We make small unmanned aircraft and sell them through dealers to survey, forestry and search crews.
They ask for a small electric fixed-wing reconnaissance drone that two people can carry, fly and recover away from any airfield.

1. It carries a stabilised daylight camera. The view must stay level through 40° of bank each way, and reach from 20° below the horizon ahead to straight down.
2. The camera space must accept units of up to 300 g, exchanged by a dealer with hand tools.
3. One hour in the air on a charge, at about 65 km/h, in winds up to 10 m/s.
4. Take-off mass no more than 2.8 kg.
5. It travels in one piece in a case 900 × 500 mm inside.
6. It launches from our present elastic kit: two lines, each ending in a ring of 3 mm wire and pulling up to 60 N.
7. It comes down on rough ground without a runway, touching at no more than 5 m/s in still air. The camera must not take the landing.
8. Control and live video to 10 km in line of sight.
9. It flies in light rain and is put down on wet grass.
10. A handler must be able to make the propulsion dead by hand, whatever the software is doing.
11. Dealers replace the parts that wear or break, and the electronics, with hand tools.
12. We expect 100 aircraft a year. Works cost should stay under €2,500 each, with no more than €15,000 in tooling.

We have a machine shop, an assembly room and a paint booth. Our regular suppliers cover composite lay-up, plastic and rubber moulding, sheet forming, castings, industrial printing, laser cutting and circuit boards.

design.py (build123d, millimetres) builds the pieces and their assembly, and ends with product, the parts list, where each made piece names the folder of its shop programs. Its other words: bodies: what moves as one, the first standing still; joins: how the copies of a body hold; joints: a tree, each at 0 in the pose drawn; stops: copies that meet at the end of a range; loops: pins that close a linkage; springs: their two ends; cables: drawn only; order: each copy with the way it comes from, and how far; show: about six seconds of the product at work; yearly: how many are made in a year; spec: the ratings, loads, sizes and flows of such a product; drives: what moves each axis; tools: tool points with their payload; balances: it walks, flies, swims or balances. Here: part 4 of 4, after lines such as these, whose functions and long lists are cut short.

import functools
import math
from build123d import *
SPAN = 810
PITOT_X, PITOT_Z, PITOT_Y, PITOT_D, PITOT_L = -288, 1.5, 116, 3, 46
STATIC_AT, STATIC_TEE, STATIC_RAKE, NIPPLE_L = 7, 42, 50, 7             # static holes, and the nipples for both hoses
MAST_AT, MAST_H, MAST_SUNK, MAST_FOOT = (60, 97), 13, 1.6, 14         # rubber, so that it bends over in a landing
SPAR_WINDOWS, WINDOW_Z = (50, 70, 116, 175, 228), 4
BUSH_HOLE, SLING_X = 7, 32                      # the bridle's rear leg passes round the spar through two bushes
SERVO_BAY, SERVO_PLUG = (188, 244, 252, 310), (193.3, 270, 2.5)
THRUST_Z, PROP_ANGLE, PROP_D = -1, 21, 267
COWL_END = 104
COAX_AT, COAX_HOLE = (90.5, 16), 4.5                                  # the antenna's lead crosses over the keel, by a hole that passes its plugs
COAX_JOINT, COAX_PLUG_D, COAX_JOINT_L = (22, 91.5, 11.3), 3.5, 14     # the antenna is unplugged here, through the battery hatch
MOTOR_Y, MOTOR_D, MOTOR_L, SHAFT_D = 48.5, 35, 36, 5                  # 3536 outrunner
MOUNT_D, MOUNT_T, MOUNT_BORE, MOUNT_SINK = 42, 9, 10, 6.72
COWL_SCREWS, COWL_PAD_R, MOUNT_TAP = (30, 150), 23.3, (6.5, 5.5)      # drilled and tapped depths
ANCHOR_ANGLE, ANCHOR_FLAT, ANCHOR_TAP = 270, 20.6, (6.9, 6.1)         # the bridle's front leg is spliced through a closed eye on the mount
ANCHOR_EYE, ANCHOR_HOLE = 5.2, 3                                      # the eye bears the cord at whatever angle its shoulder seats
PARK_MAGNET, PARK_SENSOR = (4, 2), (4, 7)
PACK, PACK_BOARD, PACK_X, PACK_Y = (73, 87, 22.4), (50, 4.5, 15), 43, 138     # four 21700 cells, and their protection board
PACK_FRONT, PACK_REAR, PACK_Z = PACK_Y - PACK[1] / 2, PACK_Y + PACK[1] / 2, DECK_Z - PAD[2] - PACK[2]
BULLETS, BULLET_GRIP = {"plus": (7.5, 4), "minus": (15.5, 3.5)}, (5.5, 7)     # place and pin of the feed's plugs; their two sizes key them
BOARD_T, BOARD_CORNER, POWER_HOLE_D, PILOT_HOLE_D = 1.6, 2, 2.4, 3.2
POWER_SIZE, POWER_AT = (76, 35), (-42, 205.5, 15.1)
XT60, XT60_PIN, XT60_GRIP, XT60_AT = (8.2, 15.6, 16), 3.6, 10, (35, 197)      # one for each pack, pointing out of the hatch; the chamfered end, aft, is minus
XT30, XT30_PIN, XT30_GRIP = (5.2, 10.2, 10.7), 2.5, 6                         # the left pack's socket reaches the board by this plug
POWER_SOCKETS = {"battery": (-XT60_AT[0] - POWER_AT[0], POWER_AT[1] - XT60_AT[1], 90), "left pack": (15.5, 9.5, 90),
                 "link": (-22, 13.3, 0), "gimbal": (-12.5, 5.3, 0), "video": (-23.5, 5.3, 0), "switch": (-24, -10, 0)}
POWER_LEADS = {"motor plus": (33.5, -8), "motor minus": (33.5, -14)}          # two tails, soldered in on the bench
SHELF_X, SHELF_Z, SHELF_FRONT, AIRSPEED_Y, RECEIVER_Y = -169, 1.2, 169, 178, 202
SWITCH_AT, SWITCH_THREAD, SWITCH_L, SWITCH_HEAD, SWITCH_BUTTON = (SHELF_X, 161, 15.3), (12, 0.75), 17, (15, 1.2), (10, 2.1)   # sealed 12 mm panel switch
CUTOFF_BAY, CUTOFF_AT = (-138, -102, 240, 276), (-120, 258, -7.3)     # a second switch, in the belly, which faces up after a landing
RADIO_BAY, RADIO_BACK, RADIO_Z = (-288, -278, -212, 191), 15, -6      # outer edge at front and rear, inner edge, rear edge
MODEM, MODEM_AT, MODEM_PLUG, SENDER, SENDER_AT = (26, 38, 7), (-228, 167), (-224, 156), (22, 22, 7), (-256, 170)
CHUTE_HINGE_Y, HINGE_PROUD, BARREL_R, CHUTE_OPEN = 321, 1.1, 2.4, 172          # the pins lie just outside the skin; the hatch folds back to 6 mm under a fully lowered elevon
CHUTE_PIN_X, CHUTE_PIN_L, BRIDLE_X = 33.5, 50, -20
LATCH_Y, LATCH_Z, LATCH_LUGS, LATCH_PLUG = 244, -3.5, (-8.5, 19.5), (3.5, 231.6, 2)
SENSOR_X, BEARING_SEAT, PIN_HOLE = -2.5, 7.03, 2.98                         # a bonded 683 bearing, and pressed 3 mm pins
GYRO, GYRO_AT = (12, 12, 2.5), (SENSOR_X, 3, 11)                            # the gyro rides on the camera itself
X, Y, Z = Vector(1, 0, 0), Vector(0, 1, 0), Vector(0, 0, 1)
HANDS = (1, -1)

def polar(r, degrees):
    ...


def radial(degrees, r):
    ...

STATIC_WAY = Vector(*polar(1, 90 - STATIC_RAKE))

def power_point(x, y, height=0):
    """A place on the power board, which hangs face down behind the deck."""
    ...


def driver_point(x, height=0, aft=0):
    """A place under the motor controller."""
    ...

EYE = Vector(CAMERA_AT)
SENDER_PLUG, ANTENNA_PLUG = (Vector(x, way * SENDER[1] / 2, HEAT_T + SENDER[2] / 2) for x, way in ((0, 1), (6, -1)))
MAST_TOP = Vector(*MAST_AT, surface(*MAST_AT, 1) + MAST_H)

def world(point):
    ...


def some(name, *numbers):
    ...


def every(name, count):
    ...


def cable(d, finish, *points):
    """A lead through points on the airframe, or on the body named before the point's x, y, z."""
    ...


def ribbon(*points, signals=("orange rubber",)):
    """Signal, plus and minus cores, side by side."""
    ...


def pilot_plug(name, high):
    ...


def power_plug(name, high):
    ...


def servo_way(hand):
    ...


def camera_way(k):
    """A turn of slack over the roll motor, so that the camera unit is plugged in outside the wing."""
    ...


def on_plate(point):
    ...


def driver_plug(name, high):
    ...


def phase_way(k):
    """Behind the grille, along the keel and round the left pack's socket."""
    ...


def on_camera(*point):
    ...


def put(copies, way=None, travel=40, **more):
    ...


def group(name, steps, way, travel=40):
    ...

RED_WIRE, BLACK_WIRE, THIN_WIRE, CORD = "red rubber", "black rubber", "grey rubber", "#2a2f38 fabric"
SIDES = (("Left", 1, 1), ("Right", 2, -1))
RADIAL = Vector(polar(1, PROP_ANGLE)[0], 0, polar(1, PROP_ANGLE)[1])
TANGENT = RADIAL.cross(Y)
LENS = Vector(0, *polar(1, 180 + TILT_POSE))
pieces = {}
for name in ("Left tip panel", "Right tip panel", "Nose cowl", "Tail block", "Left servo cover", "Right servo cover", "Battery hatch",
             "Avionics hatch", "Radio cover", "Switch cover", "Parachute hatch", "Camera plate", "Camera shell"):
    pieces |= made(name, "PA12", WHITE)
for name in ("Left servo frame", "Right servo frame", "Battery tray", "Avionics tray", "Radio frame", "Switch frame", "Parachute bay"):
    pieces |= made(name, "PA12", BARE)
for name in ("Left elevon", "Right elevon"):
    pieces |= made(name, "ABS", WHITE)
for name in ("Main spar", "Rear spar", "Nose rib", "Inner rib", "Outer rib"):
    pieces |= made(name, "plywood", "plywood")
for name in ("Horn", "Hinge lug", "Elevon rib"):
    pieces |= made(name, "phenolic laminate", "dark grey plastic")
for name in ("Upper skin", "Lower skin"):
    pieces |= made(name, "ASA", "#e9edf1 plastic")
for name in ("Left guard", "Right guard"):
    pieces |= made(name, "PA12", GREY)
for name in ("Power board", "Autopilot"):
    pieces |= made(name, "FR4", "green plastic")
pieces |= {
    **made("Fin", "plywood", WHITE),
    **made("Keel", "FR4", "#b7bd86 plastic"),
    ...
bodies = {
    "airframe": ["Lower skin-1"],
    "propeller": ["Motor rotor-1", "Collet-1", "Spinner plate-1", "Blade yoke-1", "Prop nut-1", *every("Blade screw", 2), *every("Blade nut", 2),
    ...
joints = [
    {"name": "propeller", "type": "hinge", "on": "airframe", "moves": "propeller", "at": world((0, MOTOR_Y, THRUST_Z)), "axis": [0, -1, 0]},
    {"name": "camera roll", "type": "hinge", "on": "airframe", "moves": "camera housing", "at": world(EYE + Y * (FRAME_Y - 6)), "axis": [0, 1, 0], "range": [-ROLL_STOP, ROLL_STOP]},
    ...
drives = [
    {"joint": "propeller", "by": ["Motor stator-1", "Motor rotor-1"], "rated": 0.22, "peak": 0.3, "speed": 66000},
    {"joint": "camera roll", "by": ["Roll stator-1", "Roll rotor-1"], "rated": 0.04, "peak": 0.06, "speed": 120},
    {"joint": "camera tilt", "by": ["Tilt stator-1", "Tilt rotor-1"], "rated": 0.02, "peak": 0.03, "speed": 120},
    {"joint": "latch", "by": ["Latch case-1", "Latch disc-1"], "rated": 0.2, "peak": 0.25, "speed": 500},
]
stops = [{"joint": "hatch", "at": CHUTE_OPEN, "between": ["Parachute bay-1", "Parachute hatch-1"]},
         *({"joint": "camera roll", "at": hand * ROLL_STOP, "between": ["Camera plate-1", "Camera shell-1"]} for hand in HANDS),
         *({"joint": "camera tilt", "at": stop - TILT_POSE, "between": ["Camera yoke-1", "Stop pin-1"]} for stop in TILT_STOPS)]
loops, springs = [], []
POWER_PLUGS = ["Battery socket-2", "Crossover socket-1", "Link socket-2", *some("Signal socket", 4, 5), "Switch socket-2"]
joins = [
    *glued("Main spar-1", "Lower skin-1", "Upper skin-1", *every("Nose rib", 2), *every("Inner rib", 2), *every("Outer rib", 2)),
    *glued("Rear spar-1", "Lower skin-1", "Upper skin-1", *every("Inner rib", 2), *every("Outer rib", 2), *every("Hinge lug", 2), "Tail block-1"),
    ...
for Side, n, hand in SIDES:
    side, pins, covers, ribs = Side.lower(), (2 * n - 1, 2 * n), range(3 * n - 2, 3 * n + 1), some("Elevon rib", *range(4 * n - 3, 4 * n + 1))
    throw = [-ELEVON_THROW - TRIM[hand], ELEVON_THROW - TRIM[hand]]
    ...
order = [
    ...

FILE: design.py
    *group("camera unit", [
        put("Camera plate-1"),
        *group("gimbal", [
            put("Camera yoke-1"), put("Yoke bush-1", -Y),
            put(["Roll stator-1", "Roll rotor-1"], Y), put(every("Yoke screw", 4), -Y),
            put("Camera frame-1", Y), put(every("Frame screw", 4), Y), put("Cable bush-1", Y), put(every("Camera damper", 4), Y),
            *group("sensor", [put("Camera cradle-1"), put(["Tilt stator-1", "Tilt rotor-1"], X), put(every("Cradle screw", 2), -X, 12)], -Y, 50),
            # The tilt pin is pressed into its bearing on the bench, over a sleeve under the inner ring. Both pins then go into the empty cradle, with the anvil inside its wall.
            *group("pivot", [put(["Bearing outer ring-1", "Bearing inner ring-1"]), put("Tilt pin-1", X, 10)], -X, 15),
            put("Stop pin-1", -X), put(every("Tilt screw", 2), X),
            *group("eye", [put("Camera-1"), put("Camera gyro-1", LENS.cross(X))], LENS), put(every("Camera screw", 4), -LENS),
            *group("housing", [put("Camera shell-1"), put("Camera window-1", (0, -1, -1))], -Y, 70), put("Shell screw-1", X), put("Shell screw-2", -X)], Z, 60),
        put(every("Damper screw", 4), Y), put("Gimbal controller-1", Y), put(every("Controller screw", 2), Y), put("Camera plug-1", Z)], -Z, 60),
    put(some("Cover screw", 3, 4, 5, 6), -Z),
    *group("motor", [put("Motor mount-1"), put("Park sensor-1", Y), put(["Motor stator-1", "Motor rotor-1"], Y), put(every("Motor screw", 4), -Y)], -Y, 60),
    *[put(f"Cowl screw-{k}", radial(angle, 1)[1], 15) for k, angle in enumerate(COWL_SCREWS, 1)], put("Bridle anchor-1", -Z),
    put("Collet-1", -Y), *group("plate", [put("Spinner plate-1"), put(every("Park magnet", 2), Y)], -Y),
    *group("blades", [put("Blade yoke-1"), *(step for _, n, hand in SIDES for step in (
        put(f"Blade-{n}", RADIAL * hand), put(f"Blade screw-{n}", -TANGENT * hand, 25), put(f"Blade nut-{n}", TANGENT * hand, 15)))], -Y, 40),
    put("Prop nut-1", -Y), put("Spinner cap-1", -Y), put("Spinner screw-1", -Y),
    put(every("Nose weight", 2), [(0, 42, 0), (0, 42, -40)]),
    put("Motor controller-1", [(0, 0, -8), (0, -6, -8), (0, -6, -45)]), put(["Motor plug-1", "Throttle plug-1", "Park plug-1"], -Z),
    put("Battery socket-1", -Z), put(every("Battery pad", 4), -Z),
    *group("power", [put("Power board-1"), put(POWER_PLUGS, -Z)], [(0, 0, -4), (0, -22, -4), (0, -22, -45)]),
    put(every("Board screw", 3), -Z), put(["Crossover plug-1", "Plus plug-1", "Minus plug-1"], -Z),   # each is fed through a window of the keel first
    put(every("Battery strap", 2), in_place="threaded"),                                              # over the bars of the empty bay; they hang open while the packs go in
    put(every("Battery", 2), [(0, *polar(20, -20)), (0, polar(20, -20)[0], -50)], turn={"at": world((0, PACK_FRONT + PACK[2] / 2, PACK_Z + PACK[2] / 2)), "axis": [1, 0, 0], "angle": -20}),
    put(every("Battery plug", 2), -Z),
    put("Battery hatch-1", [(0, 3.6, -0.6), (0, 3.6, -40)], turn={"at": world((0, COWL_END, -11)), "axis": [1, 0, 0], "angle": -5}),
    put(some("Cover screw", 1, 2), -Z),
]

# Rails, all from the two packs in parallel (14.4 V, 10 Ah), each on an XT60 plug of its own; the left one's 15 A cross the keel to an XT30 on the board:
#   14.4 V 30 A     shunt -> arming transistor -> two bullet plugs -> motor controller (40 A) -> motor plug -> three phases of the propeller motor; the autopilot limits the current
#   6 V 2 A, twice  arming transistor -> 5 A fuse -> one converter and one pair of link contacts for each elevon servo (1.6 A at stall)
#   12 V 2 A        the same fuse -> converter -> video sender, and gimbal controller -> roll and tilt motors with their encoders, camera, camera gyro
#   5 V 2 A         a 2 A fuse ahead of the transistor -> converter -> link lead -> autopilot, receiver with compass, air-data module, modem, latch servo (0.7 A)
#   5 V 10 mA       motor controller -> park plug -> park sensor
# One pole of each safety switch, the two in series, holds the transistor's gate: either one, off, cuts propeller, elevons and gimbal whatever the processor does.
# The upper switch's other pole tells the autopilot, which knows the belly switch by the missing 6 V.
# On the autopilot the latch (GH, 3 poles), the throttle (PH, 2) and the safety switch (GH, 5) each have a plug that fits no other socket.
# Under the radio cover the video sender's plug (GH, 6: two poles each for 12 V and ground, then video and its screen) does not fit the 5 V modem (GH, 4).
# At zero throttle the controller brakes the propeller, turns it on until a magnet meets the sensor, and holds it level. While the latch is open, the autopilot keeps the throttle at zero and the elevons up.
EYE_Z, SPLICE = THRUST_Z - ANCHOR_FLAT - ANCHOR_EYE, [(0, 85, -28), (0, 100, -27.9), (0, 115, -26.9)]
POLES = ((RED_WIRE, -1, "plus"), (BLACK_WIRE, 1, "minus"))
cables = [
    *[cable(3, finish, *((hand * x, y, z) for x, y, z in ((60 + 3 * side, PACK_REAR + 1.5, PACK_Z + 3.7), (55 + 3 * side, 181.5, -9.2 - 1.6 * side), (44, 180.5, -9.4 - 1.6 * side),
                                                          (36.5, 184.5, -9.2 - 1.6 * side), (XT60_AT[0], XT60_AT[1] - XT60[1] / 2, -9.2 - 1.6 * side))))
      for hand in HANDS for finish, side, _ in POLES],
    *[cable(3, finish, *((x, XT60_AT[1] + side * pin, z) for x, pin, z in ((XT60_AT[0], XT60_PIN, POWER_AT[2] - BOARD_T), (32, XT60_PIN, 16), (23, XT60_PIN, 16), (11, 3, 11), (0, 2, 7.6), (-9, 2, 4))),
            *(power_point(*POWER_SOCKETS["left pack"][:2], XT30[2] + XT30_GRIP / 2) + Vector(XT30[0] / 2 + x, side * XT30_PIN) for x in (5, 0))) for finish, side, _ in POLES],
    *[cable(3.5, finish, power_point(*POWER_LEADS[f"motor {pole}"]), (-5.5, 215.4 + 2.9 * side, 9.8), (0, 213.8 + 2.8 * side, 8.4), (15, 213.8 + 2.7 * side, 11.5), (55 + 2 * side, 214.3 + 2.2 * side, 12),
            *(driver_point(BULLETS[pole][0] + dx, high, aft) for dx, high, aft in ((-4.5, 1, 16 + side), (0, 4.2, 8.5), (0, 4.5, BULLET_GRIP[0] / 2)))) for finish, side, pole in POLES],
    cable(1.2, THIN_WIRE, (17.4, MOTOR_Y - MOUNT_T + PARK_SENSOR[1], -7.4), (17.6, 49, -7.4), (19.2, 52.5, -7.2), (22, 58, -6.4), *phase_way(-1.8)[2:-3], (43, 205, -2.6), (46.3, 199.5, -1), *driver_plug("park", 6)),
    *[cable(2.8, BLACK_WIRE, *phase_way(k)) for k in (-1, 0, 1)],
    cable(3, RED_WIRE, *power_plug("link", 8), (-66.5, 192.4, 0), (-74, 193, -2), (-83, 193, 2.5), (-94, 190, 11), (-103, 186, 15.2), *pilot_plug("link", 8)[::-1]),
    cable(1.6, THIN_WIRE, *pilot_plug("throttle", 8), (-116, 213, 15), (-111.5, 219.5, 12), (-100, 218.5, 3), (-82, 209, 1), (-40, 208.5, 1), (0, 208.8, 3.5), (20, 210.2, -0.2), (38, 210.8, -1.5),
          (49, 206.5, -3), (52.8, 199.5, -2.6), *driver_plug("throttle", 8)),
    *ribbon(*pilot_plug("right servo", 8), (-146, 213.5, 15), (-143, 220, 10), (-141, 226.5, 5.5), (-142, 235, 4), *servo_way(-1)),
    *ribbon(*pilot_plug("left servo", 8), (-125, 213.5, 15.5), (-118, 221.5, 12), (-102, 221.5, 1), (-82, 216, -2), (-40, 212.5, -2), (0, 212, -0.8), (60, 216, -2), (84, 218.5, 0), (90, 226.5, 2),
            (97, 238, 3), (120, 244, 3), *servo_way(1)),
    *[core for hand in HANDS for core in ribbon(*((hand * x, SERVO_PLUG[1], z) for x, z in ((SERVO_PLUG[0], SERVO_PLUG[2] - 8), (193.5, -6.5), (196.5, -8.8), (199.5, -6), (201, -3.8), (202.5, -3))))],
    *ribbon(*pilot_plug("latch", 6), (-135, 213, 13.5), (-127, 221.5, 9), (-105, 221.5, -2.5), (-82, 220.5, -4), (-20, 217, -2), (0, 216.5, -0.6), (7, 219.5, -0.3), (9, 226.5, 0.5), (8.2, 229.5, 1.5),
            (5.8, 231.3, 2), LATCH_PLUG),
    *ribbon(Vector(LATCH_PLUG) - X * 8, (-6, 231.8, 2), (-8.3, 234, 2), (-6, 235.8, 2), (-4.2, 236.6, 2), (-3.5, LATCH_Y - 6, 2)),
    cable(2, THIN_WIRE, *pilot_plug("receiver", 6), (-154, 188, 13), (-161, 191, 12.5), (-165, 194, 9.2)),
    cable(1.6, THIN_WIRE, *pilot_plug("airspeed", 6), (-155, 175.5, 13.3), (-161.5, AIRSPEED_Y - 0.5, 12.5), (-165, AIRSPEED_Y, 8.2)),
    # A loop of the switch's lead lies under the shelf, so that the hatch lifts by 50 mm before it is unplugged.
    cable(1.6, THIN_WIRE, *pilot_plug("switch", 6), (-150, 154.5, 12.8), (-157.5, 154, 9), (-160.5, 157, 1), (-161.5, 168, -5), (-162.5, 187, -7), (-169, 194, -7), (-175.5, 187, -7), (-172, 172, -7.5),
          (-169.3, 163, -6), Vector(SWITCH_AT) - Z * SWITCH_L),
    # The belly switch's lead has the slack to let its cover down by 40 mm, and an old lead draws a new one through the spar.
    cable(1.6, THIN_WIRE, *power_plug("switch", 6), (-69.5, 216.5, 4.2), (-82, 218, 5.5), (-90, 221.5, 5.5), (-96, 226.5, 5.5), (-97, 240, 5), (-96, 264, 3), (-99, 286, 2), (-112, 298, 1.5),
          (-127, 296, 2), (-135, 285, 4.5), (-130, 275, 9.5), (-123.5, 268, 12.3), (-120.3, 260.2, 13.3), Vector(CUTOFF_AT) + Z * SWITCH_L),
    # The four leads to the radio cover have the slack to let it down by 40 mm.
    *ribbon(*pilot_plug("modem", 6), (-132.5, 158, 14), (-142, 166.5, 13.5), (-156, 170.7, 11), (-170, 171.7, 10), (-182, 168.3, 8.3), (-191, 162.5, 5.8), (-198.5, 161, 4),
            (-206.5, 168, 0), (-207, 195, 0), (-213, 201, 1), (-219, 195, 2.4), (-220.5, 176, 2.4), (-222.5, 165, 7), (-224, 159, 9.3), (*MODEM_PLUG, RADIO_Z + MODEM[2] + 6), signals=(THIN_WIRE, THIN_WIRE)),
    cable(2, RED_WIRE, *power_plug("video", 6), (-68, 201, 2), (-82, 204.5, -2), (-92, 212, -3), (-104, 220.5, -5), (-140, 220.5, -4), (-180, 220.5, 0), (-198.5, 209, 2), (-225, 214, -1), (-258, 219, -1),
          (-269, 210, -1), (-260, 198, -4), on_plate(SENDER_PLUG + Vector(-2, 6))),
    cable(1.5, THIN_WIRE, *camera_way(1)[::-1], (82, 216.5, 4), (60, 218, 3.5), (20, 216, 3.5), (0, 215.8, 3.5), (-30, 217, 1.5), (-82, 221, 1), (-104, 223.5, -6), (-140, 222.8, -6), (-165, 222.8, -3.8), (-184, 222.6, 2.5),
          (-198.5, 211, 6), (-225, 214, 3), (-256, 216, 2), (-264, 209, 1), (-256, 198, -3.5), on_plate(SENDER_PLUG + Vector(2, 6))),
    cable(1.5, BLACK_WIRE, on_plate(ANTENNA_PLUG - Y * 5), (-248.5, 149.5, -2), (-244, 151.5, 3), (-243.5, 164, 3.5), (-238.5, 170, 2.5), (-234, 164, 2.5), (-233.5, 147, 3.5), (-221, 136, 3), (-198, 128, 2),
          (-110, 100.5, 3), (-90, 96, 7.5), (-74, 93, 8.6), (-45, 91, 10), (-16, 91.5, 13.8), (-4, *COAX_AT), (4, *COAX_AT), (11, 91, 14.2), Vector(COAX_JOINT) - X * 3, COAX_JOINT),
    cable(1.5, BLACK_WIRE, Vector(COAX_JOINT) + X * COAX_JOINT_L, (42, 91.3, 10.8), (49, 91.5, 10), (55, 93, 10), (59, 95.8, 11.8), MAST_TOP - Z * (MAST_H + MAST_SUNK)),
    cable(1.6, THIN_WIRE, *pilot_plug("gimbal", 6), (-116, 160, 13.5), (-111, 171, 13), (-104, 178, 10), (-92, 196, 4), (-82, 212, 2.5), (-40, 213.5, 1.5), (0, 213.6, 3.5), (20, 214.5, 1.5), (60, 216, 1.5), (82, 214, 3),
          *camera_way(0)),
    cable(2, RED_WIRE, *power_plug("gimbal", 6), (-51, 202, 3.5), (-38, 208, 3.6), (-20, 211, 3), (0, 211.3, 3.5), (20, 212.3, 1), (60, 213.5, 1), (82, 211.5, 2), *camera_way(-1)),
    cable(3, "clear rubber", (PITOT_X, PITOT_Y + PITOT_L + NIPPLE_L, PITOT_Z), (PITOT_X + 0.5, 173, 1.8), (-279, 185, 4.5), (-255, 189, 6.5), (-225, 186, 6.5), (-198.5, 184, 6), (-187, 181.6, 6), (-178, AIRSPEED_Y + 3, 6)),
    cable(3, "clear rubber", Vector(PITOT_X, PITOT_Y + STATIC_TEE, PITOT_Z) + STATIC_WAY * (NIPPLE_L + 2), (-278.5, 166.3, 2.5), (-271, 174, 6.5), (-255, 181, 7), (-225, 181, 6.5), (-198.5, 179.5, 6), (-187, 175.8, 6),
          (-178, AIRSPEED_Y - 3, 6)),
    cable(1.6, THIN_WIRE, (133, 216, 4), (133, 208, 4), (132, 200, 4), (131, 196, 2.4)),
    cable(2, THIN_WIRE, (129, 216, -3), (129, 211, -5), (129, 204, -11), (129, 197, -11.5), ("camera housing", 129, 181, -11.5), ("camera housing", 127, 176, -10),
          ("camera housing", 124, 174, -1), ("camera", 126.5, 166, 4.5), ("camera", *(EYE + X * SENSOR_X - LENS * 18)), ("camera", *(EYE + X * SENSOR_X - LENS * 15))),
    cable(1.2, THIN_WIRE, (130.4, 216, -1.3), (130.4, 211, -3.3), (130.4, 204, -9.3), (130.4, 197, -9.9), ("camera housing", 130.4, 183, -9.9), ("camera housing", 131, 177, -8),
          ("camera housing", 130, 173, 0), on_camera(0, 23, 2), on_camera(-1, 20, 10), on_camera(SENSOR_X, 14, 12.5), on_camera(SENSOR_X, GYRO_AT[1] + GYRO[1] / 2, GYRO_AT[2] + GYRO[2] / 2)),
    cable(1.6, THIN_WIRE, (131.3, 216, -3), (131.3, 211, -5), (131.3, 204, -11), (131.3, 197, -11.5), ("camera housing", 131.3, 183, -11.5), ("camera housing", 137, 176, -11.5),
          ("camera housing", 146.5, 169, -11.5), ("camera housing", 148.5, 159, -11.5)),
    # The bridle's two legs of 1.8 mm aramid cord meet over the centre of gravity, so that the aircraft sinks level on its back.
    cable(1.8, CORD, SPLICE[0], *((hand * x, y, EYE_Z) for hand in (-1, 1) for x, y in ((2.2, 62), (4.2, 49), (3.2, 44.6), (0.5, 44))[::-hand]), SPLICE[0]),
    cable(3, CORD, *SPLICE),                                                    # the front leg's eye splice, in its sleeve
    cable(1.8, CORD, SPLICE[-1], (-1, 140, -24), (-7, 180, -19.2), (-13, 197, -18.5), (-17, 208, -16.5),
          *((BRIDLE_X, y, z) for y, z in ((223, -15.3), (229, -14.2), (229.9, -11), (229.6, -5), (231, -2.8), (237, -2.4)))),
    cable(1.8, CORD, *((hand * x, y, WINDOW_Z) for hand in (-1, 1) for x, y in ((SLING_X, 236), (SLING_X + 0.8, 228), (SLING_X - 1, 223.2), (SLING_X - 7, 221.5), (5, 219.9))[::-hand])),
]

product = {
    "name": "ZALA flying-wing observation drone",
    "yearly": 100,
    "balances": True,
    "pieces": pieces, "bodies": bodies, "joins": joins, "joints": joints, "loops": loops, "stops": stops, "springs": springs, "drives": drives, "cables": cables, "order": order,
    "tools": [{"on": "Camera-1", "at": world(EYE + X * SENSOR_X + LENS * 23), "payload_kg": 0},       # the gimbal carries its camera and nothing more
              {"on": "Camera well-1", "at": world(EYE), "payload_kg": 0.3}],                          # the bay takes camera units of up to 300 g
    "show": [
        {"move": {"propeller": 720, "left servo": 20, "right servo": -28}, "seconds": 1, "steady": True},
        {"move": {"propeller": 1440, "left servo": -20, "right servo": 12, "camera roll": 45, "camera tilt": -25}, "seconds": 1, "steady": True},
        {"move": {"propeller": 2160, "left servo": 15, "right servo": 7, "camera roll": -45, "camera tilt": 50}, "seconds": 1, "steady": True},
        {"move": {"propeller": 2520 - PROP_ANGLE, "left servo": 0, "right servo": 0, "camera roll": 0, "camera tilt": 0}, "seconds": 1},   # the blades are parked level
        {"move": {"left blade fold": 26, "right blade fold": 26, "left servo": 10, "right servo": 2, "latch": 90}, "seconds": 0.6},
        {"move": {"hatch": CHUTE_OPEN}, "seconds": 1},
        {"move": {"canopy": 80}, "seconds": 0.6},
    ],
    "spec": {"size": [SPAN, 425, None], "grams": 2500, "volts": 14.4, "run_hours": 1,
             "loads": [{"on": "Bridle anchor-1", "newtons": 600, "way": [0, 1, -0.2]},                 # the canopy's opening shock
                       {"on": "Bridle anchor-1", "newtons": 200, "way": [0, 0.42, -0.9]},               # the snatch as the aircraft swings under it
                       *({"on": copy, "newtons": 60, "way": [0, -1, 0]} for copy in every("Launch peg", 2))]},
}
